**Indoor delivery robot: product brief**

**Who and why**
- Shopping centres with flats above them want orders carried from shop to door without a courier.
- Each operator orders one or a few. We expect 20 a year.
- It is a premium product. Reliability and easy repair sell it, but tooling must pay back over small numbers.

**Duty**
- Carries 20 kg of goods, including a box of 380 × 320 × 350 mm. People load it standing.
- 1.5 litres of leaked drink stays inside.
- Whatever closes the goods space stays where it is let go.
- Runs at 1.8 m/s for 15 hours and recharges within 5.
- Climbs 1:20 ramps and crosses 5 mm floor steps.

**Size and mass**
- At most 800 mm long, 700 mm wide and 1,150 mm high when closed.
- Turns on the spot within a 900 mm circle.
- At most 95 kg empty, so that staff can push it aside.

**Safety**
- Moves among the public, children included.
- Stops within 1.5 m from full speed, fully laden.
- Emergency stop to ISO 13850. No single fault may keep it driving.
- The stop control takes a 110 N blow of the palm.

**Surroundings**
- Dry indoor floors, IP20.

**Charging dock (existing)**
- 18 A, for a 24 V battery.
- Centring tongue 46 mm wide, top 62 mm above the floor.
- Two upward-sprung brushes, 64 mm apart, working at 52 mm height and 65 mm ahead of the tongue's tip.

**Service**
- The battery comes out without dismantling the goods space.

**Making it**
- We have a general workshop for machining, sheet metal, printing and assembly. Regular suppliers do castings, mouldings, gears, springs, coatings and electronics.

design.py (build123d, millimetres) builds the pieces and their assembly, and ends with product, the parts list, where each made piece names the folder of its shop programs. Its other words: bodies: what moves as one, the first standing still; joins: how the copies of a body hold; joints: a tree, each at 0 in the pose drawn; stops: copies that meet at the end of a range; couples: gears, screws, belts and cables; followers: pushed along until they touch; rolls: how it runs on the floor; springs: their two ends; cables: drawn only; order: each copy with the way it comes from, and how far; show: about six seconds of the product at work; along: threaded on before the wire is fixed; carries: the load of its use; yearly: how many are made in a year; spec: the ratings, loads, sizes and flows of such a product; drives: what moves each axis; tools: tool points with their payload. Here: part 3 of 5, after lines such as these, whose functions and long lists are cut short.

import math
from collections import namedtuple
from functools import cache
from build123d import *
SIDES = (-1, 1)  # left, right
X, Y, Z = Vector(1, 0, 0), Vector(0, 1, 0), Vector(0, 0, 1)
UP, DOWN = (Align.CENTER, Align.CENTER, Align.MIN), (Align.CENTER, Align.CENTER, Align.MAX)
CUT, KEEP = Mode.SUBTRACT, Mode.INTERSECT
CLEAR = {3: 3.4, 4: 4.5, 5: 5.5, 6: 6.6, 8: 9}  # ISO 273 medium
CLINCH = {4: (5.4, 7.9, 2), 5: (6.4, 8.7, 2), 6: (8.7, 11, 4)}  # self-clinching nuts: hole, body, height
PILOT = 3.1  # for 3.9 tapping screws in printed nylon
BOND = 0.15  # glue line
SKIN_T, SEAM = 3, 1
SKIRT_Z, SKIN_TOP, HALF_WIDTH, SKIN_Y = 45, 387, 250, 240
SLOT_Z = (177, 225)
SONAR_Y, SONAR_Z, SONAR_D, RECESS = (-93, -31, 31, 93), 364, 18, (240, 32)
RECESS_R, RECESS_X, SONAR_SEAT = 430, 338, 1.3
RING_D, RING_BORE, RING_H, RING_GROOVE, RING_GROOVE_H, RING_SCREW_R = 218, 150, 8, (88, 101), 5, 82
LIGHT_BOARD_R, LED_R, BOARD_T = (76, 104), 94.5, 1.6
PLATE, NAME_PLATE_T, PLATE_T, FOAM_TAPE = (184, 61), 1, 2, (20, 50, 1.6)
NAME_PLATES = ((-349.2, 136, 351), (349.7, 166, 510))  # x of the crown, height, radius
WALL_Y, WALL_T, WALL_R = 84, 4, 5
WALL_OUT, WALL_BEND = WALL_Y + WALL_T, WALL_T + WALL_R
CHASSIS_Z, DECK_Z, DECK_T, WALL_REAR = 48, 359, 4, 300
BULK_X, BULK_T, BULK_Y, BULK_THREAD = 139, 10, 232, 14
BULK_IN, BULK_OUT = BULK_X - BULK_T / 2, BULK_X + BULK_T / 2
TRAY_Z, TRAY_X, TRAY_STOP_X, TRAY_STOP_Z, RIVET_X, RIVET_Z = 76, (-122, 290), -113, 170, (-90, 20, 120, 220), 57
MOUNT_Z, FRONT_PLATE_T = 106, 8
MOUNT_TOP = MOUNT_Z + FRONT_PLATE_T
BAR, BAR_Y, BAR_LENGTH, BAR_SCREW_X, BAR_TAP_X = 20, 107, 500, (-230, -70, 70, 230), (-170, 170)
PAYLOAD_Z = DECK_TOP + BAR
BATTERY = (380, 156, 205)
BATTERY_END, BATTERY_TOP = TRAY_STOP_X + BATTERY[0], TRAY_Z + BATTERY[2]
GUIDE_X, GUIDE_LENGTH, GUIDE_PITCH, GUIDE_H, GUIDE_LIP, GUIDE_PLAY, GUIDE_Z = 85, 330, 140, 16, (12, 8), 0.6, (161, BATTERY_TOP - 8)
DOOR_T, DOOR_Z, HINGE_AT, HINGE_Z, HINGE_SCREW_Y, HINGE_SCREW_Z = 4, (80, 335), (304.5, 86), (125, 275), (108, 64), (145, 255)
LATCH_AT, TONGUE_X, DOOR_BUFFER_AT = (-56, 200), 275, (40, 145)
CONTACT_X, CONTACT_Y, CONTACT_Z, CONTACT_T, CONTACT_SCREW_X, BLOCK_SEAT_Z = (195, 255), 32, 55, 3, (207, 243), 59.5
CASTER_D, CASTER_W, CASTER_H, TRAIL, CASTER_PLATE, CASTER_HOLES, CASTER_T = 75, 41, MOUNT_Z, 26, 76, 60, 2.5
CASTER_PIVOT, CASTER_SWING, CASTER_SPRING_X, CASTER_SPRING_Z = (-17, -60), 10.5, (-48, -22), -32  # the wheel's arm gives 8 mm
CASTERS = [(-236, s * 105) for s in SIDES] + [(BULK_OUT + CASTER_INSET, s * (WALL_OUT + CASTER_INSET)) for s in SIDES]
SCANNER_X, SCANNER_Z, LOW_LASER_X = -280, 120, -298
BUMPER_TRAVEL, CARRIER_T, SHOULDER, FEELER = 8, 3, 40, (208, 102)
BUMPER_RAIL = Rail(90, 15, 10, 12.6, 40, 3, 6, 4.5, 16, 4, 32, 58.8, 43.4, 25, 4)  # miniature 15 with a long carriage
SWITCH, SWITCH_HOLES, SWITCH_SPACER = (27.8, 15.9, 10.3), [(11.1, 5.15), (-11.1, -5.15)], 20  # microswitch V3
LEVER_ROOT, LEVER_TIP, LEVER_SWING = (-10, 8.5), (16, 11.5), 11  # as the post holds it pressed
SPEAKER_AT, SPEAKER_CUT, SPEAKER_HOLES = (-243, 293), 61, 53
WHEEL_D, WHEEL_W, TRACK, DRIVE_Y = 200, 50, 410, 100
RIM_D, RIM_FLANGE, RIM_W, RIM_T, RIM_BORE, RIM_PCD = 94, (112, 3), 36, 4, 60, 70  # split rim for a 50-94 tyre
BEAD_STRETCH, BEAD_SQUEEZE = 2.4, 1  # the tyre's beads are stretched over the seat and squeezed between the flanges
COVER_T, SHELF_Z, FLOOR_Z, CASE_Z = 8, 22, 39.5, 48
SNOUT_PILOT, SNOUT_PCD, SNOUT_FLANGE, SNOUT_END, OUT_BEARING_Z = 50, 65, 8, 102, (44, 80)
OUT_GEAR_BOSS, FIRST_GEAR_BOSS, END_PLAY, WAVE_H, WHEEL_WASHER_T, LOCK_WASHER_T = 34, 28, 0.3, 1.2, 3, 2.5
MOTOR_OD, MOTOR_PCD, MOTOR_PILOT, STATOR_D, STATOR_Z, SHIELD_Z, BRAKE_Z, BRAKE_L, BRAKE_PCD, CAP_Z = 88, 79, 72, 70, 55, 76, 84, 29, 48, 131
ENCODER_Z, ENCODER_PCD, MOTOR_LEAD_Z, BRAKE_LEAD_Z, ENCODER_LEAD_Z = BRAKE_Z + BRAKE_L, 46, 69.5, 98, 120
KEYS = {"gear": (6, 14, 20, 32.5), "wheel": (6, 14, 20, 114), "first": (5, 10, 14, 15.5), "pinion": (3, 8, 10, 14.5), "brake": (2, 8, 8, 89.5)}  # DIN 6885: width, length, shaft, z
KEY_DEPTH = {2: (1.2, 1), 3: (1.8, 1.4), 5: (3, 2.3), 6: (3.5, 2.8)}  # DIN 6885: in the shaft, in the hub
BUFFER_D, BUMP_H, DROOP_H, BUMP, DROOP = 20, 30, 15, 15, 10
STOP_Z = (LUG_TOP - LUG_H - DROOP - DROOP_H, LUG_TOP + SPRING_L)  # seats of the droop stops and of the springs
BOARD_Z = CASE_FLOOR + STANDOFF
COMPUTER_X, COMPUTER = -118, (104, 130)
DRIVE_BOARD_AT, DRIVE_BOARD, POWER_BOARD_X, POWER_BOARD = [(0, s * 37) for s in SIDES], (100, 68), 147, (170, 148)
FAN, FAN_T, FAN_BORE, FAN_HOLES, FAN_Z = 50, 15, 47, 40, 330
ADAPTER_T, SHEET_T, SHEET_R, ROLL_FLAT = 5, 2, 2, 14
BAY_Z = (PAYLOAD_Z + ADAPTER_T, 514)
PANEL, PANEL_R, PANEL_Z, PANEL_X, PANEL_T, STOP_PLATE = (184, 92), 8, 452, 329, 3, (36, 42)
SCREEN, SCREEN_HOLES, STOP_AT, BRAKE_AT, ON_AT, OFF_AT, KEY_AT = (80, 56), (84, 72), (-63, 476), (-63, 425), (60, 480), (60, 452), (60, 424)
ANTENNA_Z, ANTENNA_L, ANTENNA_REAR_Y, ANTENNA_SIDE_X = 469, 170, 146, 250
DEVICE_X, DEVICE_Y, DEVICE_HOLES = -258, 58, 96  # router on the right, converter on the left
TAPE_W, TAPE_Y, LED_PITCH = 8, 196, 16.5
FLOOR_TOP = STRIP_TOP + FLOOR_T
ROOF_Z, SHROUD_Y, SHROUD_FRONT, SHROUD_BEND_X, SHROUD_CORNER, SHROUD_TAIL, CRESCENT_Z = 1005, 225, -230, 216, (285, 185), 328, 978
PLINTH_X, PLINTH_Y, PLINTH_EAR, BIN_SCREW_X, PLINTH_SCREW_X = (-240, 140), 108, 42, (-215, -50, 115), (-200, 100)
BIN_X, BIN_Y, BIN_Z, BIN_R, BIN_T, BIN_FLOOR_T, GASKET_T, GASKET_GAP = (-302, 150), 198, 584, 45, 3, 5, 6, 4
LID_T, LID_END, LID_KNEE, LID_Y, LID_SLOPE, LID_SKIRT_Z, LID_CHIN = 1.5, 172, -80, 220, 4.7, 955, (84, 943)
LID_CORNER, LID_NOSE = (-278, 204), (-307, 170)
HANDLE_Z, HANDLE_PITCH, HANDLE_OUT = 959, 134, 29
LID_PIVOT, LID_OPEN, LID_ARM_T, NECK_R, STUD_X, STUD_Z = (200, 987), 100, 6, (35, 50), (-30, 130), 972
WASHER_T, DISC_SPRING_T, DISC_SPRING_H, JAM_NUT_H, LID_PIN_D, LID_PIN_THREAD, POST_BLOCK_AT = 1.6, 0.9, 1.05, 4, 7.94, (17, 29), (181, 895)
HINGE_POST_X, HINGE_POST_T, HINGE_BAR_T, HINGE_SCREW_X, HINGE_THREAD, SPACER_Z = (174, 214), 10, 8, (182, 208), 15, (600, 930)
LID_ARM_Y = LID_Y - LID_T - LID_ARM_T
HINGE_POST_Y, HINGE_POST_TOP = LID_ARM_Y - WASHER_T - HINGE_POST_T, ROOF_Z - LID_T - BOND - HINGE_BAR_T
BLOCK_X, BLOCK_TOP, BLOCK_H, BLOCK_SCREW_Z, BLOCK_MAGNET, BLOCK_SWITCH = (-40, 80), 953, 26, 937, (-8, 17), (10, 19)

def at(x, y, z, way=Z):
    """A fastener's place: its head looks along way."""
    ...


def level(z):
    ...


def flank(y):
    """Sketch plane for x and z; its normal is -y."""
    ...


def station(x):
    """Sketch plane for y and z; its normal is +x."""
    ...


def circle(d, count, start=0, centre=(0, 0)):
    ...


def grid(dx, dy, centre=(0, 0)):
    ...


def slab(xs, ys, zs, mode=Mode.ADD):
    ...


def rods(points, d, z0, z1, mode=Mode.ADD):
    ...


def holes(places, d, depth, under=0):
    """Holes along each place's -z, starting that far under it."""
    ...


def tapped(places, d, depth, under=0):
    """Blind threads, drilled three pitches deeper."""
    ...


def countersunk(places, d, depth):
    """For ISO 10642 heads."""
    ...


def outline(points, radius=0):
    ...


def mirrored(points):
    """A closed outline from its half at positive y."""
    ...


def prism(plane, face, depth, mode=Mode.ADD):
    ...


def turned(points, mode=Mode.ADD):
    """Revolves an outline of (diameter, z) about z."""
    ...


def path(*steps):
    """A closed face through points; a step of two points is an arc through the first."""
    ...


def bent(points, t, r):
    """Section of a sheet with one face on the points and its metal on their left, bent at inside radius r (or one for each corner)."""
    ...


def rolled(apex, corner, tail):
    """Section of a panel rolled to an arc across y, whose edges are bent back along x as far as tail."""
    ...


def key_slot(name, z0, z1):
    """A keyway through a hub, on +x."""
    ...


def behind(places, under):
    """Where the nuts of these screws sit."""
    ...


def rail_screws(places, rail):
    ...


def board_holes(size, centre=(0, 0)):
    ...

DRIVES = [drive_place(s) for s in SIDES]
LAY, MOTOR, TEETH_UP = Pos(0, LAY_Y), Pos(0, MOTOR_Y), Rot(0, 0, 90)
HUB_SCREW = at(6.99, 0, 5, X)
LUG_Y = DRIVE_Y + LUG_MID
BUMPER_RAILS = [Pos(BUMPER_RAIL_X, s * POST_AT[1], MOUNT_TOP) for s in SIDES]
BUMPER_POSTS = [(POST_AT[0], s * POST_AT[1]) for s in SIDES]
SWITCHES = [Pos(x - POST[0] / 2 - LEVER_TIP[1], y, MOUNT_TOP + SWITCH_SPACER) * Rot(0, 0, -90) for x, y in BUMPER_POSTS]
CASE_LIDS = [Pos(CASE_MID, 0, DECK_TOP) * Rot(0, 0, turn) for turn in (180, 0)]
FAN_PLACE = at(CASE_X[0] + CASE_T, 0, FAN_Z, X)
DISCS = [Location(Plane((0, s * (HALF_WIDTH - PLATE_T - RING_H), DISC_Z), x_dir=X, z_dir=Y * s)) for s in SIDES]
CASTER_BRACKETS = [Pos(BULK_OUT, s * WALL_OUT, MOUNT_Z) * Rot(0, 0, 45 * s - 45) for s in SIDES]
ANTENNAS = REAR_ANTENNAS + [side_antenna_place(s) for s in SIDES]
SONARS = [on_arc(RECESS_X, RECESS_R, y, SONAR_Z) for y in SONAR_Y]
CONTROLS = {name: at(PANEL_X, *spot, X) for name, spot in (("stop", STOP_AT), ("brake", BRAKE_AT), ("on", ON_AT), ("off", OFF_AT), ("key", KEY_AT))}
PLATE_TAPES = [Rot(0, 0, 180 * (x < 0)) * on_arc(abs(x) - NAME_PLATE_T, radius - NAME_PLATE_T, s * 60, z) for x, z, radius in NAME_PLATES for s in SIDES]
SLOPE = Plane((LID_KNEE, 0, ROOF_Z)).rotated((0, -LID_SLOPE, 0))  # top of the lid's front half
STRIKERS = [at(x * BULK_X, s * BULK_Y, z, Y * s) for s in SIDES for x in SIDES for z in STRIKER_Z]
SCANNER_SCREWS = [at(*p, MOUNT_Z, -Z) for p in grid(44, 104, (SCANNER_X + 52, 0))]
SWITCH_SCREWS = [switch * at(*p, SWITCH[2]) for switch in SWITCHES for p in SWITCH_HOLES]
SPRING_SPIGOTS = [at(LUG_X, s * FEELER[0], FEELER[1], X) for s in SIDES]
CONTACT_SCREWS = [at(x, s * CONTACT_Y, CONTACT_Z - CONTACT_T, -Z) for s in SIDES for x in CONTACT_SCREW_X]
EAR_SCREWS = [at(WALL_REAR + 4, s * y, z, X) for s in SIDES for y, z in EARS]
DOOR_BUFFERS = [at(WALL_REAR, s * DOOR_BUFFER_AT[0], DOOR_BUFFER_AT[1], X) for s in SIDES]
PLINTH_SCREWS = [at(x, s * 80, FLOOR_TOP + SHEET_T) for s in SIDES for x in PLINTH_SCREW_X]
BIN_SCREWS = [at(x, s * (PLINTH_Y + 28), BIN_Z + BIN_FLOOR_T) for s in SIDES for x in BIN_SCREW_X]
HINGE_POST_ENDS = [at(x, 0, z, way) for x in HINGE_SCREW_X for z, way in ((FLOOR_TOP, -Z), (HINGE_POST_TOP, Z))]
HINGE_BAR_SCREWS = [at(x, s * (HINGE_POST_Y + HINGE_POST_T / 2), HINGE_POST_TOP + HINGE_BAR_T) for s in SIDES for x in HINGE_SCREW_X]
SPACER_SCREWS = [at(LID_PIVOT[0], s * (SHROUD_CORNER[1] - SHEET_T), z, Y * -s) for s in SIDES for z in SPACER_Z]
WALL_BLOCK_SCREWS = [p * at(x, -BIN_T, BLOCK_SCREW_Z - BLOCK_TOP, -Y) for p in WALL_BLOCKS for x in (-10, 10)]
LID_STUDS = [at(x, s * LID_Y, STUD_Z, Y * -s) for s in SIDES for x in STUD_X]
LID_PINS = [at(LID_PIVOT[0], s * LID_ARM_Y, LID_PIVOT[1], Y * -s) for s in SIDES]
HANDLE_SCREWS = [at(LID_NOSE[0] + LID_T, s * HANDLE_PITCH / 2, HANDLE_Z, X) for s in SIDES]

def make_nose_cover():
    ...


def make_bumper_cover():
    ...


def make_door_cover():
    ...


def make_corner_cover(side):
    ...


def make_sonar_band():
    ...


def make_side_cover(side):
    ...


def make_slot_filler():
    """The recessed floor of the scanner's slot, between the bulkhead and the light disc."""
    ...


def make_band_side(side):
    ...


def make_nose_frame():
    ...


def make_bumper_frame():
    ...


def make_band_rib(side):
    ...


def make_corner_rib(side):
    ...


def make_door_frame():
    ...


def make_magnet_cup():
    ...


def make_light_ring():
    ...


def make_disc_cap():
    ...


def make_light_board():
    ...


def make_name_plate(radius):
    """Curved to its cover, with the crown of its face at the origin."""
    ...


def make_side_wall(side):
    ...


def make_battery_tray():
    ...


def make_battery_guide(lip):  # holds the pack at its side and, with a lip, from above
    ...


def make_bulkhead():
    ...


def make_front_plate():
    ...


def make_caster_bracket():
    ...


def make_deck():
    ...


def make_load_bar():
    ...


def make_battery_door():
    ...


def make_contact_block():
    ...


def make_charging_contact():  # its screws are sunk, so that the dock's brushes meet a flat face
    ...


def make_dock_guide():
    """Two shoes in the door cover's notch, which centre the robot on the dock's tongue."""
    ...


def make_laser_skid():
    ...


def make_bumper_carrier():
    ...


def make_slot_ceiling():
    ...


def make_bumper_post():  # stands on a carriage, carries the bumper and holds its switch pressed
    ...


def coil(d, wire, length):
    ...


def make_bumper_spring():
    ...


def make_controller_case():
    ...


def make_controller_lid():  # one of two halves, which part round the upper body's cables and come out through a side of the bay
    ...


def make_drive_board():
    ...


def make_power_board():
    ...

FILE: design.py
def make_shroud_rear():
    y = SHROUD_CORNER[1] - SHEET_T - SHEET_R
    with BuildPart() as part:
        prism(level(FLOOR_TOP), rolled(SHROUD_TAIL, SHROUD_CORNER, LID_PIVOT[0] - 12), ROOF_Z - FLOOR_TOP)
        prism(station(SHROUD_CORNER[0] - 10), path((-y, ROOF_Z), ((0, CRESCENT_Z), (y, ROOF_Z))), 70, CUT)
        slab((100, SHROUD_CORNER[0] - 5), (-SHROUD_Y, SHROUD_Y), (SPACER_Z[1] + 25, ROOF_Z), CUT)  # clears the hinges
        slab((100, SHROUD_CORNER[0] - 18), (-SHROUD_Y, SHROUD_Y), (FLOOR_TOP, FLOOR_TOP + 4), CUT)
        holes(SPACER_SCREWS, CLEAR[5], SHEET_T)
    return part.part


def make_roof_cap():
    (x, y), gap = SHROUD_CORNER, SHEET_T + 0.6
    fall = (ROOF_Z - CRESCENT_Z) / (SHROUD_TAIL - x)
    knee, reach = x - 3, (SHROUD_TAIL - gap - x + 2) * math.hypot(1, fall)
    facet = Plane((knee, 0, ROOF_Z)).rotated((0, math.degrees(math.atan(fall)), 0))
    with BuildPart() as part:
        prism(flank(y - 5), bent([(knee + 3, ROOF_Z - 3 * fall), (knee, ROOF_Z), (knee - 5, ROOF_Z)], LID_T, LID_T), 2 * (y - 5))
        prism(level(ROOF_Z), outline(mirrored([(LID_END + 2, SHROUD_Y - gap), (SHROUD_BEND_X - 1, SHROUD_Y - gap), (knee - 3, y + 0.5), (knee - 3, y - 5)])), -LID_T)
        prism(facet, path((2, 5 - y), (3.4, 5 - y), ((reach, 0), (3.4, y - 5)), (2, y - 5)), -LID_T)
    return part.part


def make_hinge_post():
    mid = HINGE_POST_T / 2
    with BuildPart() as part:
        slab(HINGE_POST_X, (-mid, mid), (FLOOR_TOP, HINGE_POST_TOP))
        holes([at(LID_PIVOT[0], mid, LID_PIVOT[1], Y)], 8, HINGE_POST_T)
        holes([at(LID_PIVOT[0], mid, z, Y) for z in SPACER_Z], 5, HINGE_POST_T)
        holes([at(POST_BLOCK_AT[0], mid, POST_BLOCK_AT[1], Y)], CLEAR[4], HINGE_POST_T)
        tapped(HINGE_POST_ENDS, 5, HINGE_THREAD)
    return part.part


def make_post_block():  # ties the hinge post to the shroud
    thick = SHROUD_Y - SHEET_T - BOND - HINGE_POST_Y - HINGE_POST_T
    with BuildPart() as part:
        with BuildSketch():
            RectangleRounded(30, 40, 4)
            Circle(PILOT / 2, mode=CUT)
        extrude(amount=thick)
    return part.part


def make_hinge_bar():  # the lid's arms stop against it
    with BuildPart() as part:
        slab(HINGE_POST_X, (-LID_Y, LID_Y), (HINGE_POST_TOP, HINGE_POST_TOP + HINGE_BAR_T))
        countersunk(HINGE_BAR_SCREWS, 5, HINGE_BAR_T)
    return part.part


def make_plinth():
    (x0, x1), bend = PLINTH_X, SHEET_T + SHEET_R
    ear = PLINTH_Y + PLINTH_EAR
    with BuildPart() as part:
        prism(station(x0 + bend + 1), bent([(-ear, BIN_Z - SHEET_T), (-PLINTH_Y, BIN_Z - SHEET_T), (-PLINTH_Y, FLOOR_TOP), (PLINTH_Y, FLOOR_TOP), (PLINTH_Y, BIN_Z - SHEET_T), (ear, BIN_Z - SHEET_T)], SHEET_T, SHEET_R), x1 - x0 - bend - 1)
        prism(flank(PLINTH_Y - bend - 1), bent([(x0, BIN_Z), (x0, FLOOR_TOP), (x0 + 10, FLOOR_TOP)], SHEET_T, SHEET_R), 2 * (PLINTH_Y - bend - 1))
        holes(PLINTH_SCREWS, CLEAR[5], SHEET_T)
        holes(BIN_SCREWS, CLINCH[4][0], SHEET_T, BIN_FLOOR_T)
    return part.part


def bin_outline(inset, end=BIN_X[1]):
    x, y, r = BIN_X[0] + inset, BIN_Y - inset, BIN_R - inset
    face = outline(mirrored([(x, y), (end, y)]))
    return face.fillet_2d(r, face.vertices().group_by(Axis.X)[0])


RIM_Z = ROOF_Z - LID_T - GASKET_GAP


def make_bin_wall():
    with BuildPart() as part:
        prism(level(BIN_Z), bent([(BIN_X[1], BIN_Y), (BIN_X[0], BIN_Y), (BIN_X[0], -BIN_Y), (BIN_X[1], -BIN_Y)], BIN_T, BIN_R - BIN_T), RIM_Z - BIN_Z)
        split(bisect_by=SLOPE.offset(RIM_Z - ROOF_Z), keep=Keep.BOTTOM)
        holes(WALL_BLOCK_SCREWS, CLEAR[4], BIN_T)
    return part.part


def make_bin_back():
    with BuildPart() as part:
        slab((BIN_X[1] - BIN_T, BIN_X[1]), (BIN_T + 0.1 - BIN_Y, BIN_Y - BIN_T - 0.1), (BIN_Z + BIN_FLOOR_T, RIM_Z))
    return part.part


def make_bin_floor():
    with BuildPart() as part:
        prism(level(BIN_Z), bin_outline(BIN_T + 0.1), BIN_FLOOR_T)
        countersunk(BIN_SCREWS, 4, BIN_FLOOR_T)
    return part.part


SPILL, SPILL_H, SPILL_T, SPILL_LEAN = (440, 380), 35, 1.6, 10


def spill_body(wall=0.0, more=0.0):
    """The spill tray's outside, or the room in it; more carries it on past the rim."""
    lean = math.radians(SPILL_LEAN)
    with BuildPart() as part:
        for z in (wall, SPILL_H + more):
            inset = (SPILL_H - z) * math.tan(lean) + wall / math.cos(lean)
            with BuildSketch(level(z)):
                RectangleRounded(SPILL[0] - 2 * inset, SPILL[1] - 2 * inset, BIN_R - inset)
        loft(ruled=True)
        fillet(part.edges().group_by(Axis.Z)[0], 8 - wall)
    return part.part


def make_spill_tray():
    with BuildPart() as part:
        add(spill_body())
        add(spill_body(SPILL_T, 1), mode=CUT)
    return part.part


def make_wall_block():  # ties the shroud to the bin
    with BuildPart() as part:
        slab((-20, 20), (0, SHROUD_Y - SHEET_T - BOND - BIN_Y), (-BLOCK_H, 0))
        rods([BLOCK_MAGNET], 10.1, -3, 0, CUT)
        rods([BLOCK_SWITCH], 6.7, -BLOCK_H, 0, CUT)
        holes([at(x, 0, BLOCK_SCREW_Z - BLOCK_TOP, -Y) for x in (-10, 10)], PILOT, 12)
    return part.part


def make_lid():
    bend, cos = 2 * LID_T, math.cos(math.radians(LID_SLOPE))
    rim = [Vector((x - LID_KNEE) / cos, y) for x, y in ((LID_KNEE - 2, LID_Y), LID_CORNER, LID_NOSE)]
    rim += [Vector(p.X, -p.Y) for p in reversed(rim)]
    lefts = [Z.cross(b - a).normalized() for a, b in zip(rim, rim[1:])]
    leans = [math.asin(n.X * math.sin(math.radians(LID_SLOPE))) for n in lefts]  # each skirt hangs plumb
    backs = [bend * math.tan(math.pi / 4 - a / 2) for a in leans]
    inner = [rim[0] + lefts[0] * backs[0]]
    for p, m, n, u, v in zip(rim[1:], lefts, lefts[1:], backs, backs[1:]):
        inner.append(p + Vector(u * n.Y - v * m.Y, v * m.X - u * n.X) / m.cross(n).Z)
    inner.append(rim[-1] + lefts[-1] * backs[-1])
    with BuildPart() as part:
        prism(SLOPE, outline(inner), -LID_T)
        for a, b, n, lean, back in zip(inner, inner[1:], lefts, leans, backs):
            way = (b - a).normalized()
            start = SLOPE.from_local_coords(a + way * 0.6 - n * back)
            edge = Plane(start, x_dir=SLOPE.from_local_coords(n) - SLOPE.origin, z_dir=SLOPE.from_local_coords(way) - SLOPE.origin)
            prism(edge, bent([(back + 2, 0), (0, 0), (-70 * math.sin(lean), -70 * math.cos(lean))], LID_T, LID_T), (b - a).length - 1.2)
        slab((LID_NOSE[0] + 2 * LID_T, 0), (-LID_Y - 1, LID_Y + 1), (900, LID_SKIRT_Z), CUT)
        prism(station(LID_NOSE[0] - 1), outline([(-200, LID_SKIRT_Z), (-LID_NOSE[1] + 10, LID_SKIRT_Z), (-LID_CHIN[0], LID_CHIN[1]), LID_CHIN, (LID_NOSE[1] - 10, LID_SKIRT_Z), (200, LID_SKIRT_Z), (200, 900), (-200, 900)]), 5, CUT)
        knee = SLOPE.from_local_coords((inner[0].X - 0.4, 0, 0))
        prism(flank(inner[0].Y - 0.1), bent([(LID_END, ROOF_Z), (LID_KNEE, ROOF_Z), (knee.X, knee.Z)], LID_T, LID_T), 2 * (inner[0].Y - 0.1))
        prism(station(LID_KNEE + 3), bent([(LID_Y, LID_SKIRT_Z), (LID_Y, ROOF_Z), (-LID_Y, ROOF_Z), (-LID_Y, LID_SKIRT_Z)], LID_T, LID_T), LID_END - LID_KNEE - 10)
        holes(HANDLE_SCREWS, CLEAR[4], 3, -0.5)
        holes(LID_STUDS, 4, LID_T, -LID_T)
    return part.part


def make_lid_arm():  # a gooseneck that swings out under the roof
    (px, pz), (inner, outer) = LID_PIVOT, NECK_R
    shut = 180 + LID_OPEN
    with BuildPart() as part:
        with BuildSketch() as sketch:
            with Locations(LID_PIVOT):
                Circle(outer)
                Circle(inner, mode=CUT)
            add(outline([LID_PIVOT, (px - 60, pz), (px - 60, pz - 60), (px + 60 * math.tan(math.radians(shut - 270)), pz - 60)]), mode=KEEP)
            with Locations(Pos(px, pz) * Rot(0, 0, shut) * Pos((outer - 8) / 2, 0)):
                SlotCenterToCenter(outer - 8, 16)
            add(outline([(px - outer + 4, pz), (STUD_X[1] - 20, pz), (BLOCK_X[0] - 20, STUD_Z + 8), (BLOCK_X[0] - 20, BLOCK_TOP), (px - 27, BLOCK_TOP), (px - 38, pz - 16)]))
            with Locations(*[(x, STUD_Z) for x in STUD_X]):
                Circle(CLEAR[4] / 2, mode=CUT)
            with Locations(LID_PIVOT):
                Circle(2.5, mode=CUT)  # M5
        extrude(amount=LID_ARM_T)
    return part.part


def make_lid_splice():  # carries the lid's skirt across its knee
    turn, leg = math.atan2(LID_Y - LID_CORNER[1], LID_KNEE - 2 - LID_CORNER[0]), 20
    with BuildPart() as part:
        prism(level(-20), bent([(leg, 0), (0, 0), (-leg * math.cos(turn), -leg * math.sin(turn))], SHEET_T, SHEET_R), 40)
    return part.part


def make_lid_pin():  # a stud, fast in the lid's arm; two jammed nuts on it set the friction
    (start, end), tip = LID_PIN_THREAD, -LID_ARM_T - 1
    with BuildPart() as part:
        turned([(0, tip), (4, tip), (5, tip + 0.5), (5, -1.2), (3.9, -1.2), (3.9, 0), (LID_PIN_D, 0), (LID_PIN_D, start), (8, start), (8, end - 0.8), (6.4, end), (0, end)])
    return part.part


def gasket_outline(x0, x1):
    """The bin's rim from above, between two stations."""
    return (bin_outline(-2, BIN_X[1] + 3) - bin_outline(7, BIN_X[1] - 7)) & outline(mirrored([(x0, 250), (x1, 250)]))


def make_rear_gasket():  # soft open-cell foam: some 20 N squeeze both gaskets by a third
    with BuildPart() as part:
        prism(level(0), gasket_outline(LID_KNEE + 0.2, 200), -GASKET_T)
    return part.part


def make_front_gasket():
    with BuildPart() as part:
        prism(level(0), (bin_outline(-1.5) - bin_outline(7)) & outline(mirrored([(-400, 250), (LID_KNEE - 0.6, 250)])), -GASKET_T)
    return part.part


# ======== Bought parts
def hexagon(across, z0, z1, mode=Mode.ADD):
    prism(level(z0), outline(circle(across / math.cos(math.pi / 6), 6)), z1 - z0, mode)


@cache
def make_screw(kind, d, length):
    """ISO 4762 cap, ISO 7380 button or ISO 10642 sunk."""
    with BuildPart() as part:
        shank = [(0, -length), (0.8 * d, -length), (d, 0.1 * d - length)]
        if kind == "cap":
            head, key, top = {3: 5.5, 4: 7, 5: 8.5, 6: 10}[d], {3: 2.5, 4: 3, 5: 4, 6: 5}[d], d
            turned([*shank, (d, 0), (head, 0), (head, 0.9 * d), (0.9 * head, d), (0, d)])
        elif kind == "button":
            head, key, top = {3: 5.7, 4: 7.6, 5: 9.5, 6: 10.5, 8: 14}[d], {3: 2, 4: 2.5, 5: 3, 6: 4, 8: 5}[d], 0.55 * d
            turned([*shank, (d, 0), (head, 0), (head, 0.15 * top), (0.85 * head, 0.55 * top), (0.5 * head, top), (0, top)])
        else:
            key, top = {3: 2, 4: 2.5, 5: 3, 6: 4}[d], 0
            turned([*shank, (d, -0.62 * d), (2.24 * d, 0), (0, 0)])
        hexagon(key, top - 0.4 * d, top, CUT)
    return part.part


@cache
def make_tapping_screw(d, length):
    with BuildPart() as part:
        turned([(0, -length), (0.2 * d, -length), (d, 0.8 * d - length), (d, 0), (1.9 * d, 0), (1.9 * d, 0.48 * d), (1.25 * d, 0.83 * d), (0, 0.83 * d)])
        for sizes in ((d, 0.25 * d), (0.25 * d, d)):
            slab((-sizes[0] / 2, sizes[0] / 2), (-sizes[1] / 2, sizes[1] / 2), (0.35 * d, d), CUT)
    return part.part


@cache
def make_sleeve(bore, d, length):
    """Washers, spacers, standoffs and, with no bore, dowels and magnets."""
    with BuildPart() as part:
        turned([(bore, 0), (d, 0), (d, length), (bore, length)])
    return part.part


@cache
def make_nut(d, across, high, collar=0):
    with BuildPart() as part:
        hexagon(across, 0, high)
        if collar:
            rods([(0, 0)], 0.92 * across, high, high + collar)
        rods([(0, 0)], d, 0, high + collar, CUT)
    return part.part


@cache
def make_round(*points):
    """Any other turned standard part, from its outline of (diameter, z)."""
    with BuildPart() as part:
        turned(points)
    return part.part


def make_clinch_nut(d):
    shank, body, high = CLINCH[d]
    return make_round((d, -0.9), (shank, -0.9), (shank, 0), (body, 0), (body, high), (d, high))


def make_rivet():
    return make_round((0, 2), (5, 1.8), (10, 0.7), (10, 0), (4.8, 0), (4.8, -8), (7, -8.5), (7, -10.5), (5, -13), (0, -14))


def make_shoulder_screw():
    with BuildPart() as part:
        turned([(0, -11), (5, -11), (6, -10.5), (6, -2.6), (4.6, -2.6), (4.6, 0), (8, 0), (8, SHOULDER), (13, SHOULDER), (13, SHOULDER + 5.5), (0, SHOULDER + 5.5)])
        hexagon(4, SHOULDER + 2.2, SHOULDER + 5.5, CUT)
    return part.part


def rail_section(rail, play=0.0):
    """The rail across its length, with a ball track in each flank."""
    side, waist, mid = rail.width / 2 + play, rail.waist / 2 + play, (rail.gap + rail.high) / 2
    track = side - waist + 0.5
    half = [(side, 0), (side, mid - track), (waist, mid - 0.5), (waist, mid + 0.5), (side, mid + track), (side, rail.high + play)]
    return outline([*half, *[(-y, z) for y, z in reversed(half)]])


def make_rail(rail):
    screws = rail_screws([Location()], rail)
    with BuildPart() as part:
        prism(station(-rail.length / 2), rail_section(rail), rail.length)
        holes(screws, rail.screw + 0.5, rail.high)
        holes(screws, rail.head, rail.sink, -rail.sink)
    return part.part


def make_carriage(rail):
    with BuildPart() as part:
        for length, less in ((rail.block, 0), (rail.long, 0.5)):  # steel block, end caps
            slab((-length / 2, length / 2), (less - rail.across / 2, rail.across / 2 - less), (rail.gap, rail.top - less))
        prism(station(-rail.long / 2), rail_section(rail, 0.05), rail.long, CUT)
        holes([at(*p, rail.top) for p in grid(rail.holes, rail.holes)], rail.screw, rail.deep)
    return part.part


def make_switch_body():
    length, width, thick = SWITCH
    with BuildPart() as part:
        with BuildSketch():
            RectangleRounded(length, width, 2.5)
            with Locations(*SWITCH_HOLES):
                Circle(1.55, mode=CUT)
        extrude(amount=thick)
        for x in (-6, 6):  # tabs
            slab((x - 0.25, x + 0.25), (-width / 2 - 6, 0), (thick / 2 - 2.4, thick / 2 + 2.4))
        rods([LEVER_ROOT], 4, 1, thick - 1)
        rods([LEVER_ROOT], 4.4, 2.5, thick - 2.5, CUT)
        rods([LEVER_ROOT], 1.6, 1, thick - 1)
    return part.part


def make_switch_lever():
    (x0, y0), (x1, y1) = LEVER_ROOT, LEVER_TIP
    with BuildPart() as part:
        with BuildSketch(level(SWITCH[2] / 2 - 2.5)):
            add(outline([(x0, y0 + 0.4), (x1, y1 - 0.4), (x1, y1), (x0, y0 + 0.8)]))
            with Locations(LEVER_ROOT):
                Circle(1.3)
                Circle(0.85, mode=CUT)
        extrude(amount=5)
    return part.part


def make_fan():
    with BuildPart() as part:
        with BuildSketch():
            RectangleRounded(FAN, FAN, 4)
            Circle(FAN_BORE / 2, mode=CUT)
            with GridLocations(FAN_HOLES, FAN_HOLES, 2, 2):
                Circle(2.15, mode=CUT)
        extrude(amount=FAN_T)
        rods([(0, 0)], 22, 1, FAN_T)
        for size in ((FAN - 1, 2), (2, FAN - 1)):  # struts
            with Locations((0, 0, FAN_T)):
                Box(*size, 1.5, align=DOWN)
        with Locations(*[Rot(0, 0, k * 360 / 7) * Pos(16, 0, FAN_T / 2 - 1) * Rot(50, 0, 0) for k in range(7)]):  # blades
            Box(12.5, 10, 0.8)
    return part.part


def make_buffer(high, stud):
    return make_round((0, -stud), (6, -stud), (6, 0), (BUFFER_D, 0), (BUFFER_D, high - 3), (BUFFER_D - 6, high), (0, high))


def make_grommet(hole, bore, panel):
    rim, lip = 1.25 * hole, hole / 10
    return make_round((bore, lip), (rim, lip), (rim, 0), (hole, 0), (hole, -panel), (hole + 1.5 * lip, -panel), (hole, -panel - lip), (bore, -panel - lip))


def make_oval_grommet(size, panel, half=False):
    """For a slot along x; half of one is a strip round a notch."""
    with BuildPart() as part:
        for grow, zs, mode in ((6, (0, 2.5), Mode.ADD), (0, (-panel, 0), Mode.ADD), (4, (-panel - 2.5, -panel), Mode.ADD), (-6, (-panel - 2.5, 2.5), CUT)):
            with BuildSketch(level(zs[0])):
                SlotOverall(size[0] + grow, size[1] + grow)
            extrude(amount=zs[1] - zs[0], mode=mode)
        if half:
            split(bisect_by=flank(-0.2))
    return part.part


def make_shaft_seal():
    return make_round((42, 0), (42, 7), (38, 7), (38, 2), (31, 2), (29, 6), (26, 6), (25, 5), (25, 4.5), (28, 0))


def make_disc_spring():  # as squeezed, from a free height of 1.25
    return make_round((16, 0), (16, DISC_SPRING_T), (8.2, DISC_SPRING_H), (8.2, DISC_SPRING_H - DISC_SPRING_T))


def make_wave_washer():  # as squeezed, from a free height of 2.06
    t, turns = 0.3, [math.radians(10 * k) for k in range(36)]
    rims = [Edge.make_spline([(d / 2 * math.cos(a), d / 2 * math.sin(a), (WAVE_H - t) / 2 * (1 + math.cos(3 * a))) for a in turns], periodic=True) for d in (17.8, 21.6)]
    with BuildPart() as part:
        extrude(Face.make_surface_from_curves(*rims), t, dir=Z)
    return part.part


def make_inner_ring(bore, d, width):
    land = round(bore + 0.32 * (d - bore), 1)
    return make_round((bore, 0.3), (bore + 0.6, 0), (land, 0), (land, width), (bore + 0.6, width), (bore, width - 0.3))


def make_outer_ring(bore, d, width):
    inner, land = round(bore + 0.32 * (d - bore), 1) + 0.2, d - 0.3 * (d - bore)
    return make_round((inner, 0.4), (land, 0.4), (land, 0), (d - 0.6, 0), (d, 0.3), (d, width - 0.3), (d - 0.6, width), (land, width), (land, width - 0.4), (inner, width - 0.4))


@cache
def make_circlip(groove, t, lug):
    with BuildPart() as part:
        with BuildSketch():
            with Locations((0, 0.4)):
                Circle(groove / 2 + 0.5 * lug)
            with Locations((0, -groove / 2 - 0.3 * lug)):
                RectangleRounded(3 * lug, 1.4 * lug, 1)
            Circle(groove / 2, mode=CUT)
            Rectangle(lug, groove + 3 * lug, align=(Align.CENTER, Align.MAX), mode=CUT)
        extrude(amount=t)
    return part.part


@cache
def make_key(name):
    width, length, _, _ = KEYS[name]
    with BuildPart() as part:
        with BuildSketch():
            SlotOverall(length, width)
        extrude(amount=width)
    return part.part


def key_place(name):
    width, _, d, z = KEYS[name]
    return TEETH_UP * Location(Plane((d / 2 - KEY_DEPTH[width][0], 0, z), x_dir=Z, z_dir=X))


def make_stator():
    with BuildPart() as part:
        turned([(51, 0), (STATOR_D, 0), (STATOR_D, 10), (51, 10)])
        with PolarLocations(25.5, 18):
            Box(2.4, 1.2, 10, align=UP, mode=CUT)
    return part.part


def make_windings():
    with BuildPart() as part:
        for z in (-5, 10):
            turned([(53.6, z), (66, z), (66, z + 5), (53.6, z + 5)])
        with Locations((0, 0, -6), (0, 0, 12)):
            with PolarLocations(30, 18):
                Box(9, 1, 4, align=UP, mode=CUT)
        turned([(52, 15), (64, 15), (64, 16.2), (52, 16.2)])  # the Hall sensors' board
    return part.part


def make_rotor():
    with BuildPart() as part:
        turned([(40, -2), (49.8, -2), (49.8, 12), (40, 12)])
        with Locations((0, 0, 5)):
            with PolarLocations(24.9, 20):
                Box(5, 0.5, 14, mode=CUT)
    return part.part


def make_brake_body():
    screws = circle(BRAKE_PCD, 3, 270)
    with BuildPart() as part:
        turned([(15, 5.05), (55, 5.05), (55, 8), (56, 8.2), (56, BRAKE_L), (15, BRAKE_L)])
        rods(screws, 5.5, 0, 6)
        rods(screws, 3.2, 0, BRAKE_L, CUT)
        rods(circle(ENCODER_PCD, 2), 3, BRAKE_L - 5, BRAKE_L, CUT)
    return part.part


def make_brake_disc():
    with BuildPart() as part:
        turned([(8, 0), (40, 0), (40, 5), (14, 5), (14, 10), (8, 10)])
        key_slot("brake", 0, 10)
    return part.part


def make_encoder_body():
    with BuildPart() as part:
        with BuildSketch():
            SlotOverall(ENCODER_PCD + 8, 8)  # ears
            Circle(4.5, mode=CUT)
        extrude(amount=2)
        turned([(9, 0), (36, 0), (36, 13), (0, 13), (0, 11), (30, 11), (30, 2), (9, 2)])
        slab((-7, 7), (16, 24), (2, 12))  # socket
        rods(circle(ENCODER_PCD, 2), 3.2, 0, 2, CUT)
        holes([HUB_SCREW], 3.5, 6, -12)
    return part.part


def make_encoder_disc():
    with BuildPart() as part:
        turned([(8, 2.2), (14, 2.2), (14, 8), (28, 8), (28, 8.6), (14, 8.6), (14, 9.5), (8, 9.5)])
        holes([HUB_SCREW], 3, 3.5, -0.5)
    return part.part


def make_tyre():
    with BuildPart() as part:
        bead = RIM_W / 2 + BEAD_SQUEEZE
        turned(mirrored([(RIM_D - BEAD_STRETCH, bead), (RIM_FLANGE[0] + 2, bead), (RIM_FLANGE[0] + 22, WHEEL_W / 2), (WHEEL_D, WHEEL_W / 2)]))
        fillet(part.edges().filter_by(GeomType.CIRCLE).group_by(SortBy.RADIUS)[-1], 12)
    return part.part


def make_caster_plate():
    with BuildPart() as part:
        with BuildSketch():
            RectangleRounded(CASTER_PLATE, CASTER_PLATE, 6)
            with GridLocations(CASTER_HOLES, CASTER_HOLES, 2, 2):
                Circle(CLEAR[6] / 2, mode=CUT)
        extrude(amount=-CASTER_T)
        turned([(0, -1), (46, -1), (46, -3), (38, -6.5), (10, -6.5), (10, -14.2), (15, -14.2), (10, -16.5), (0, -16.5)])  # upper race and king pin
    return part.part


def cross_pin(spot, d, half, mode=Mode.ADD):
    with Locations(Location((spot[0], 0, spot[1]), (90, 0, 0))):
        Cylinder(d / 2, 2 * half, mode=mode)


ARM_HALF = CASTER_W / 2 + 1.5 + CASTER_T


def make_caster_fork():
    crown, half, (x, z), seat = -11.5, ARM_HALF + 0.2 + CASTER_T, CASTER_PIVOT, CASTER_SPRING_X[0]
    with BuildPart() as part:
        prism(station(-30), bent([(half, z - 12), (half, crown), (-half, crown), (-half, z - 12)], CASTER_T, 3), 60)
        prism(flank(40), outline([(-24, 0), (-24, z - 8), (x + 9, z - 8), (24, crown - 10), (24, 0)], 4), 80, KEEP)
        prism(flank(9), bent([(-20, crown), (seat - CASTER_T, crown), (seat - CASTER_T, CASTER_SPRING_Z - 10)], CASTER_T, 3), 18)  # the spring's seat
        with Locations(at(seat, 0, CASTER_SPRING_Z, X)):  # bump stop, inside the spring
            Cylinder(4, 20, align=UP)
        turned([(10.2, crown - 1), (38, crown - 1), (48, crown), (46, -6.6), (10.2, -6.6)])  # lower race
        rods([(0, 0)], 10.2, -20, 0, CUT)
        cross_pin(CASTER_PIVOT, 8, half)
        cross_pin((x + 8, -26), 6, half)  # droop stop
    return part.part

def make_caster_arm():
    (x, z), axle, web = CASTER_PIVOT, CASTER_D / 2 - CASTER_H, CASTER_SPRING_X[1]
    cheek = outline([(web, -23), (x + 5, -23), (x + 5, z + 14), (TRAIL + 9, axle + 8), (TRAIL + 9, axle - 9), (TRAIL - 6, axle - 9), (x - 8, z - 7), (x - 8, z + 5), (web, z + 10)])
    with BuildPart() as part:
        for s in SIDES:
            prism(flank(s * ARM_HALF), cheek, s * CASTER_T)
            prism(Plane(at(TRAIL, s * ARM_HALF, axle, Y * s)), outline(circle(15, 6)), 2)
        slab((web, web + CASTER_T), (-ARM_HALF, ARM_HALF), (CASTER_SPRING_Z - 10, -23))
        cross_pin((TRAIL, axle), 8, ARM_HALF)
        cross_pin(CASTER_PIVOT, 8.1, ARM_HALF, CUT)
    return part.part


def make_caster_wheel():
    half, hub = CASTER_W / 2, CASTER_W / 2 + 1.3
    with BuildPart() as part:
        turned(mirrored([(8.2, hub), (20, hub), (20, half - 6), (52, half - 6), (56, half), (CASTER_D - 12, half), (CASTER_D - 3, half - 4), (CASTER_D, half - 11)]))
    return part.part


def make_battery():
    length, width, high = BATTERY
    with BuildPart() as part:
        slab((-length, 0), (-width / 2, width / 2), (0, high))
        fillet(part.edges(), 6)
        prism(flank(8), bent([(-1, 55), (24, 55), (24, 160), (-1, 160)], 7, 6), 16)  # handle
        for s in SIDES:  # power and data sockets, with their plugs
            slab((0, 18), (s * 45 - 14, s * 45 + 14), (high - 45, high - 15))
    return part.part


def make_scanner_body():
    with BuildPart() as part:
        prism(level(0), path((0, 51), ((-51, 0), (0, -51)), (12, -66), (92, -66), (92, 66), (12, 66)), 52)
        holes([at(*p, 0, -Z) for p in grid(44, 104, (52, 0))], 5, 9)
    return part.part


def make_scanner_head():
    return make_round((0, 52), (78, 52), (80, 58), (96, 94), (102, 94), (102, 101), (96, 104), (0, 104))


def make_low_laser():
    with BuildPart() as part:
        with BuildSketch():
            RectangleRounded(60, 62, 5)
        extrude(amount=-38)
        turned([(0, -38), (52, -38), (46, -60), (0, -60)])
        holes([at(s * 20, s * 20, 0) for s in SIDES], 3, 8)
    return part.part


def make_side_laser():
    with BuildPart() as part:
        with BuildSketch():
            RectangleRounded(60, 60, 8)
        extrude(amount=30)
        turned([(0, 30), (50, 30), (50, 52), (46, 82), (42, 86), (0, 86)])
        holes([at(*p, 0, -Z) for p in grid(40, 40)], 3, 8)
    return part.part


def make_sonar():
    with BuildPart() as part:
        with BuildSketch():
            RectangleRounded(21, 21, 5)
        extrude(amount=2)
        turned([(0, 0), (SONAR_D, 0), (SONAR_D, -18), (10, -18), (10, -24), (0, -24)])
        rods([(0, 0)], 15, 1.5, 2, CUT)
    return part.part


def make_speaker():
    with BuildPart() as part:
        with BuildSketch():
            RectangleRounded(66, 66, 7)
        extrude(amount=2)
        turned([(0, 0), (60, 0), (36, -19), (45, -19), (45, -33), (0, -33)])
        turned([(0, 2), (56, 2), (18, -12), (0, -9)], CUT)
        rods(grid(SPEAKER_HOLES, SPEAKER_HOLES), 3.6, 0, 2, CUT)
    return part.part


def make_hinge_leaf(pin):
    """About the hinge's pin; the leaf with the pin lies toward +y."""
    s, high = 1 if pin else -1, HINGE_Z[1] - HINGE_Z[0]
    back = WALL_REAR - HINGE_AT[0]
    with BuildPart() as part:
        slab((back, back + 2), (s * 4.5, s * 30), (0, high))
        for k in range(0 if pin else 1, 5, 2):
            zs = (k * high / 5 + 0.1 * (k > 0), (k + 1) * high / 5 - 0.1 * (k < 4))
            rods([(0, 0)], 8, *zs)
            slab((back, back + 2), (s * 1, s * 5), zs)
        rods([(0, 0)], 4 if pin else 4.1, 0, high, Mode.ADD if pin else CUT)
        holes([at(back + 2, HINGE_SCREW_Y[not pin] - HINGE_AT[1], z - HINGE_Z[0], X) for z in HINGE_SCREW_Z], CLEAR[4], 2)
    return part.part


def make_latch_body():
    return make_round((8.1, 3), (20, 3), (22, 0), (16, 0), (16, TONGUE_X + 3.1 - WALL_REAR), (8.1, TONGUE_X + 3.1 - WALL_REAR))


def make_latch_knob():
    with BuildPart() as part:
        turned([(0, TONGUE_X - WALL_REAR), (8, TONGUE_X - WALL_REAR), (8, 3.1), (18, 3.1), (18, 6), (0, 6)])
        slab((-13, 13), (-2.5, 2.5), (5, 18))
    return part.part


def make_latch_tongue():
    with BuildPart() as part:
        with BuildSketch():
            with Locations((-13, 0)):
                SlotOverall(44, 16)
            Circle(3.99, mode=CUT)
        extrude(amount=3)
    return part.part


def make_computer():
    (length, width) = COMPUTER
    with BuildPart() as part:
        Box(length, width, BOARD_T, align=UP)
        slab((-length / 2, length / 2), (10 - width / 2, width / 2 - 10), (0, 20))
        with Locations((0, 0, 20)):
            with GridLocations(0, 10, 1, 9):
                Box(length - 40, 2, 14, align=UP)
        rods(board_holes(COMPUTER), 3.2, 0, BOARD_T, CUT)
    return part.part


def make_device(length, high):
    """A router or converter with two mounting ears."""
    with BuildPart() as part:
        with BuildSketch():
            RectangleRounded(length, 80, 5)
        extrude(amount=high)
        with BuildSketch():
            SlotOverall(DEVICE_HOLES + 14, 14, rotation=90)
        extrude(amount=3)
        rods([(0, s * DEVICE_HOLES / 2) for s in SIDES], CLEAR[4], 0, 3, CUT)
    return part.part


def make_screen():
    with BuildPart() as part:
        Box(SCREEN_HOLES[0] + 8, SCREEN_HOLES[1] + 8, BOARD_T, align=UP)
        Box(SCREEN[0] - 0.8, SCREEN[1] - 0.8, BOARD_T + 8 + PANEL_T - 0.5, align=UP)
        rods(grid(*SCREEN_HOLES), 3.2, 0, BOARD_T, CUT)
    return part.part


def make_stop_plate():
    with BuildPart() as part:
        with BuildSketch():
            RectangleRounded(*STOP_PLATE, 3)
            Circle(22.3 / 2, mode=CUT)
        extrude(amount=1)
    return part.part


def make_stop_body():
    return make_round((0, 4), (18.2, 4), (18.2, 11), (27, 11), (29.5, 9), (29.5, 0), (22, 0), (22, -13), (20, -13), (20, -40), (0, -40))


def make_stop_head():
    return make_round((0, 9), (18, 9), (18, 15), (30, 15), (32, 17), (32, 22), (26, 27), (12, 29), (0, 29))


def make_button_body():
    with BuildPart() as part:
        with BuildSketch():
            RectangleRounded(18, 18, 2)
        extrude(amount=5)
        turned([(0, 0), (16, 0), (16, -12), (13, -12), (13, -28), (0, -28)])
        rods([(0, 0)], 14.2, 1, 5, CUT)
    return part.part


def make_button_cap():
    return make_round((0, 1), (14, 1), (14, 6.5), (12, 7.5), (0, 7.5))


def make_key_switch():
    with BuildPart() as part:
        turned([(0, 5), (14, 5), (18, 3), (18, 0), (16, 0), (16, -12), (13, -12), (13, -28), (0, -28)])
        slab((-1, 1), (-4, 4), (1, 5), CUT)
    return part.part


def make_antenna_socket():
    with BuildPart() as part:
        turned([(0, 10), (6.35, 10), (6.35, -SHEET_T - 0.05), (9, -SHEET_T - 0.05), (9, -5), (4, -5), (4, -12), (0, -12)])
    return part.part


def make_antenna(tip):
    with BuildPart() as part:
        turned([(6.35, 4), (10, 4), (11, 14), (11, 36), (0, 36), (0, 10), (6.35, 10)])
        with Locations(Location((0, -6.5, 36), (-90, 0, 0))):
            Cylinder(6.5, 70, align=UP)
        with Locations(Location((0, 63.5, 36), (-90, 0, 0))):
            Cone(6.5, tip / 2, ANTENNA_L - 63.5, align=UP)
    return part.part


def make_led_tape(count):
    with BuildPart() as part:
        Box(count * LED_PITCH, TAPE_W, 0.4, align=UP)
        with GridLocations(LED_PITCH, 0, count, 1):
            Box(5, 5, 1.8, align=UP)
    return part.part


def make_foam_tape():
    with BuildPart() as part:
        Box(*FOAM_TAPE, align=DOWN)
    return part.part


def make_handle():
    half = HANDLE_PITCH / 2
    with BuildPart() as part:
        with BuildLine() as line:
            FilletPolyline((-half, 0, 0), (-half, 0, HANDLE_OUT), (half, 0, HANDLE_OUT), (half, 0, 0), radius=6)
        with BuildSketch():
            with Locations((-half, 0)):
                Circle(4)
        sweep()
        holes([at(s * half, 0, 0, -Z) for s in SIDES], 4, 8)
    return part.part


# ======== Assembly
def both(*places):
    """The places of a drive unit's part, left then right."""
    return [d * p for d in DRIVES for p in places]


def up(z):
    return Pos(0, 0, z)


def shifted(places, z):
    return [p * up(z) for p in places]


HERE = Location()
OUT_BEARINGS, SHIELD_BEARINGS = both(*map(up, OUT_BEARING_Z)), both(MOTOR * up(BRAKE_Z - 9))
SMALL_BEARINGS, PINION_BEARINGS = both(LAY * up(COVER_T + END_PLAY - 6), MOTOR * up(CASE_Z - 8)), both(LAY * up(FLOOR_Z))
GUIDES = [[Location(Plane((GUIDE_X, s * WALL_Y, z), x_dir=X * -s, z_dir=Y * -s)) for s in SIDES] for z in GUIDE_Z]
FILLERS = [Location(Plane((0, s * (HALF_WIDTH - SKIN_T - BOND), sum(SLOT_Z) / 2), x_dir=X, z_dir=Y * s)) for s in SIDES]
STOP_BRACKETS = [Pos(x * BULK_IN, s * LUG_Y, z) * Rot(0, 0, 90 + 90 * x) * Rot(flip, 0, 0) for z, flip in zip(STOP_Z, (180, 0)) for s in SIDES for x in SIDES]
CASTER_TOPS = [Pos(*c, CASTER_H) for c in CASTERS]
LATCH = at(WALL_REAR, *LATCH_AT, X)
FRICTION_Z = LID_ARM_Y - HINGE_POST_Y
STACK_Z, PAIR_H = FRICTION_Z + 2 * WASHER_T, DISC_SPRING_H + DISC_SPRING_T  # two nested pairs of disc springs, rim to rim
DISC_STACKS = [pin * p for pin in LID_PINS for p in (*[at(0, 0, STACK_Z + z, -Z) for z in (DISC_SPRING_H, PAIR_H)], *[up(STACK_Z + PAIR_H + z) for z in (0, DISC_SPRING_T)])]
JAM_NUTS = [pin * up(STACK_Z + 2 * PAIR_H + z) for pin in LID_PINS for z in (0, JAM_NUT_H)]
CORNER_TAPES = [p * at(0, BAY_Z[1] - TAPE_W / 2 - ANTENNA_Z, -SHEET_T, -Z) for p in ANTENNAS[2:]]
BUTTONS = [CONTROLS[name] for name in ("brake", "on", "off")]

if __name__ == "__main__":
    def lay(part, places):
        return [place * part for place in places]

    assembly = Compound(children=[
        HERE * make_side_wall(-1),  # Left wall-1
        HERE * make_side_wall(1),  # Right wall-1
        HERE * make_battery_tray(),  # Battery tray-1
        *lay(make_bulkhead(), [Pos(x * BULK_X, 0) * Rot(0, 0, 90 - 90 * s) for s in SIDES for x in SIDES]),  # Bulkhead
        HERE * make_front_plate(),  # Front plate-1
        *lay(make_caster_bracket(), CASTER_BRACKETS),  # Caster bracket
        *lay(make_caster_plate(), CASTER_TOPS),  # Caster plate
        *lay(make_caster_fork(), CASTER_TOPS),  # Caster fork
        *lay(make_caster_arm(), CASTER_TOPS),  # Caster arm
        *lay(coil(16, 2.5, CASTER_SPRING_X[1] - CASTER_SPRING_X[0]), [p * at(CASTER_SPRING_X[0], 0, CASTER_SPRING_Z, X) for p in CASTER_TOPS]),  # Caster spring
        *lay(make_caster_wheel(), [at(x + TRAIL, y, CASTER_D / 2, Y) for x, y in CASTERS]),  # Caster wheel
        HERE * make_deck(),  # Deck-1
        *lay(make_load_bar(), [Pos(0, s * BAR_Y, PAYLOAD_Z) for s in SIDES]),  # Load bar
        Pos(BATTERY_END, 0, TRAY_Z) * make_battery(),  # Battery-1
        *lay(make_battery_guide(False), GUIDES[0]),  # Battery runner
        *lay(make_battery_guide(True), GUIDES[1]),  # Battery guide
        HERE * make_battery_door(),  # Battery door-1
        Pos(*HINGE_AT, HINGE_Z[0]) * make_hinge_leaf(True),  # Hinge frame leaf-1
        Pos(*HINGE_AT, HINGE_Z[0]) * make_hinge_leaf(False),  # Hinge door leaf-1
        LATCH * make_latch_body(),  # Latch body-1
        LATCH * make_latch_knob(),  # Latch knob-1
        LATCH * up(TONGUE_X - WALL_REAR) * make_latch_tongue(),  # Latch tongue-1
        at(WALL_REAR - DOOR_T, *LATCH_AT, -X) * make_nut(16, 19, 3),  # Latch nut-1
        *lay(make_buffer(BUMP_H, 18), behind(DOOR_BUFFERS, DOOR_T)),  # Door buffer
        *lay(make_nut(6, 10, 5.2, 1.8), DOOR_BUFFERS),  # Buffer nut
        HERE * make_contact_block(),  # Contact block-1
        *lay(make_round((3, 0), (4, 0), (4, -4), (3, -4)), shifted(CONTACT_SCREWS, -CONTACT_T)),  # Contact insert
        *lay(make_charging_contact(), [Pos(0, s * CONTACT_Y, CONTACT_Z - CONTACT_T) for s in SIDES]),  # Charging contact
        HERE * make_dock_guide(),  # Dock guide-1
        Pos(SCANNER_X, 0, SCANNER_Z) * make_scanner_body(),  # Scanner body-1
        Pos(SCANNER_X, 0, SCANNER_Z) * make_scanner_head(),  # Scanner head-1
        *lay(make_sleeve(5.3, 10, SCANNER_Z - MOUNT_TOP), shifted(SCANNER_SCREWS, MOUNT_Z - SCANNER_Z)),  # Scanner spacer
        Pos(LOW_LASER_X, 0, MOUNT_Z) * make_low_laser(),  # Low laser-1
        HERE * make_laser_skid(),  # Laser skid-1
        at(SPEAKER_AT[0], WALL_OUT, SPEAKER_AT[1], Y) * make_speaker(),  # Loudspeaker-1
        *lay(make_rail(BUMPER_RAIL), BUMPER_RAILS),  # Bumper rail
        *lay(make_carriage(BUMPER_RAIL), [Pos(*p, MOUNT_TOP) for p in BUMPER_POSTS]),  # Bumper carriage
        *lay(make_bumper_post(), [Pos(*p, MOUNT_TOP + BUMPER_RAIL.top) for p in BUMPER_POSTS]),  # Bumper post
        HERE * make_bumper_carrier(),  # Bumper carrier-1
        HERE * make_bumper_frame(),  # Bumper frame-1
        HERE * make_bumper_cover(),  # Bumper cover-1
        *lay(make_bumper_spring(), SPRING_SPIGOTS),  # Bumper spring
        *lay(make_switch_body(), SWITCHES),  # Bumper switch
        *lay(make_switch_lever(), SWITCHES),  # Switch lever
        *lay(make_sleeve(3.2, 6, SWITCH_SPACER), shifted(SWITCH_SCREWS, -SWITCH[2] - SWITCH_SPACER)),  # Switch spacer
        Pos(NAME_PLATES[0][0], 0, NAME_PLATES[0][1]) * Rot(0, 0, 180) * make_name_plate(NAME_PLATES[0][2]),  # Front name plate-1
        Pos(NAME_PLATES[1][0], 0, NAME_PLATES[1][1]) * make_name_plate(NAME_PLATES[1][2]),  # Rear name plate-1
        *lay(make_foam_tape(), PLATE_TAPES),  # Plate tape
        HERE * make_nose_cover(),  # Nose cover-1
        HERE * make_nose_frame(),  # Nose frame-1
        HERE * make_slot_ceiling(),  # Slot ceiling-1
        HERE * make_sonar_band(),  # Sonar band-1
        *lay(make_sonar(), shifted(SONARS, SONAR_SEAT)),  # Sonar
        *lay(make_sleeve(SONAR_D + 0.1, 21, 1.5), shifted(SONARS, SONAR_SEAT - 1.5)),  # Sonar ring
        *lay(make_sleeve(SONAR_D, 22, 4), shifted(SONARS, -SKIN_T - 4.15)),  # Sonar nut
        HERE * make_band_rib(-1),  # Left band rib-1
        HERE * make_band_rib(1),  # Right band rib-1
        HERE * make_band_side(-1),  # Left band side-1
        HERE * make_band_side(1),  # Right band side-1
        HERE * make_corner_cover(-1),  # Left corner cover-1
        HERE * make_corner_cover(1),  # Right corner cover-1
        HERE * make_corner_rib(-1),  # Left corner rib-1
        HERE * make_corner_rib(1),  # Right corner rib-1
        HERE * make_door_cover(),  # Door cover-1
        HERE * make_door_frame(),  # Door frame-1
        HERE * make_side_cover(-1),  # Left side cover-1
        HERE * make_side_cover(1),  # Right side cover-1
        *lay(make_slot_filler(), FILLERS),  # Slot filler
        *lay(make_magnet_cup(), STRIKERS),  # Magnet cup
        *lay(make_sleeve(0, 10, 3), shifted(STRIKERS + EAR_SCREWS, 5)),  # Cover magnet
        *lay(make_light_ring(), DISCS),  # Light ring
        *lay(make_disc_cap(), shifted(DISCS, RING_H)),  # Disc cap
        *lay(make_light_board(), shifted(DISCS, -BOARD_T)),  # Light board
        HERE * make_controller_case(),  # Controller case-1
        *lay(make_controller_lid(), CASE_LIDS),  # Controller lid
        FAN_PLACE * make_fan(),  # Fan-1
        Pos(COMPUTER_X, 0, BOARD_Z) * make_computer(),  # Computer-1
        *lay(make_drive_board(), [Pos(*p, BOARD_Z) for p in DRIVE_BOARD_AT]),  # Drive board
        Pos(POWER_BOARD_X, 0, BOARD_Z) * make_power_board(),  # Power board-1
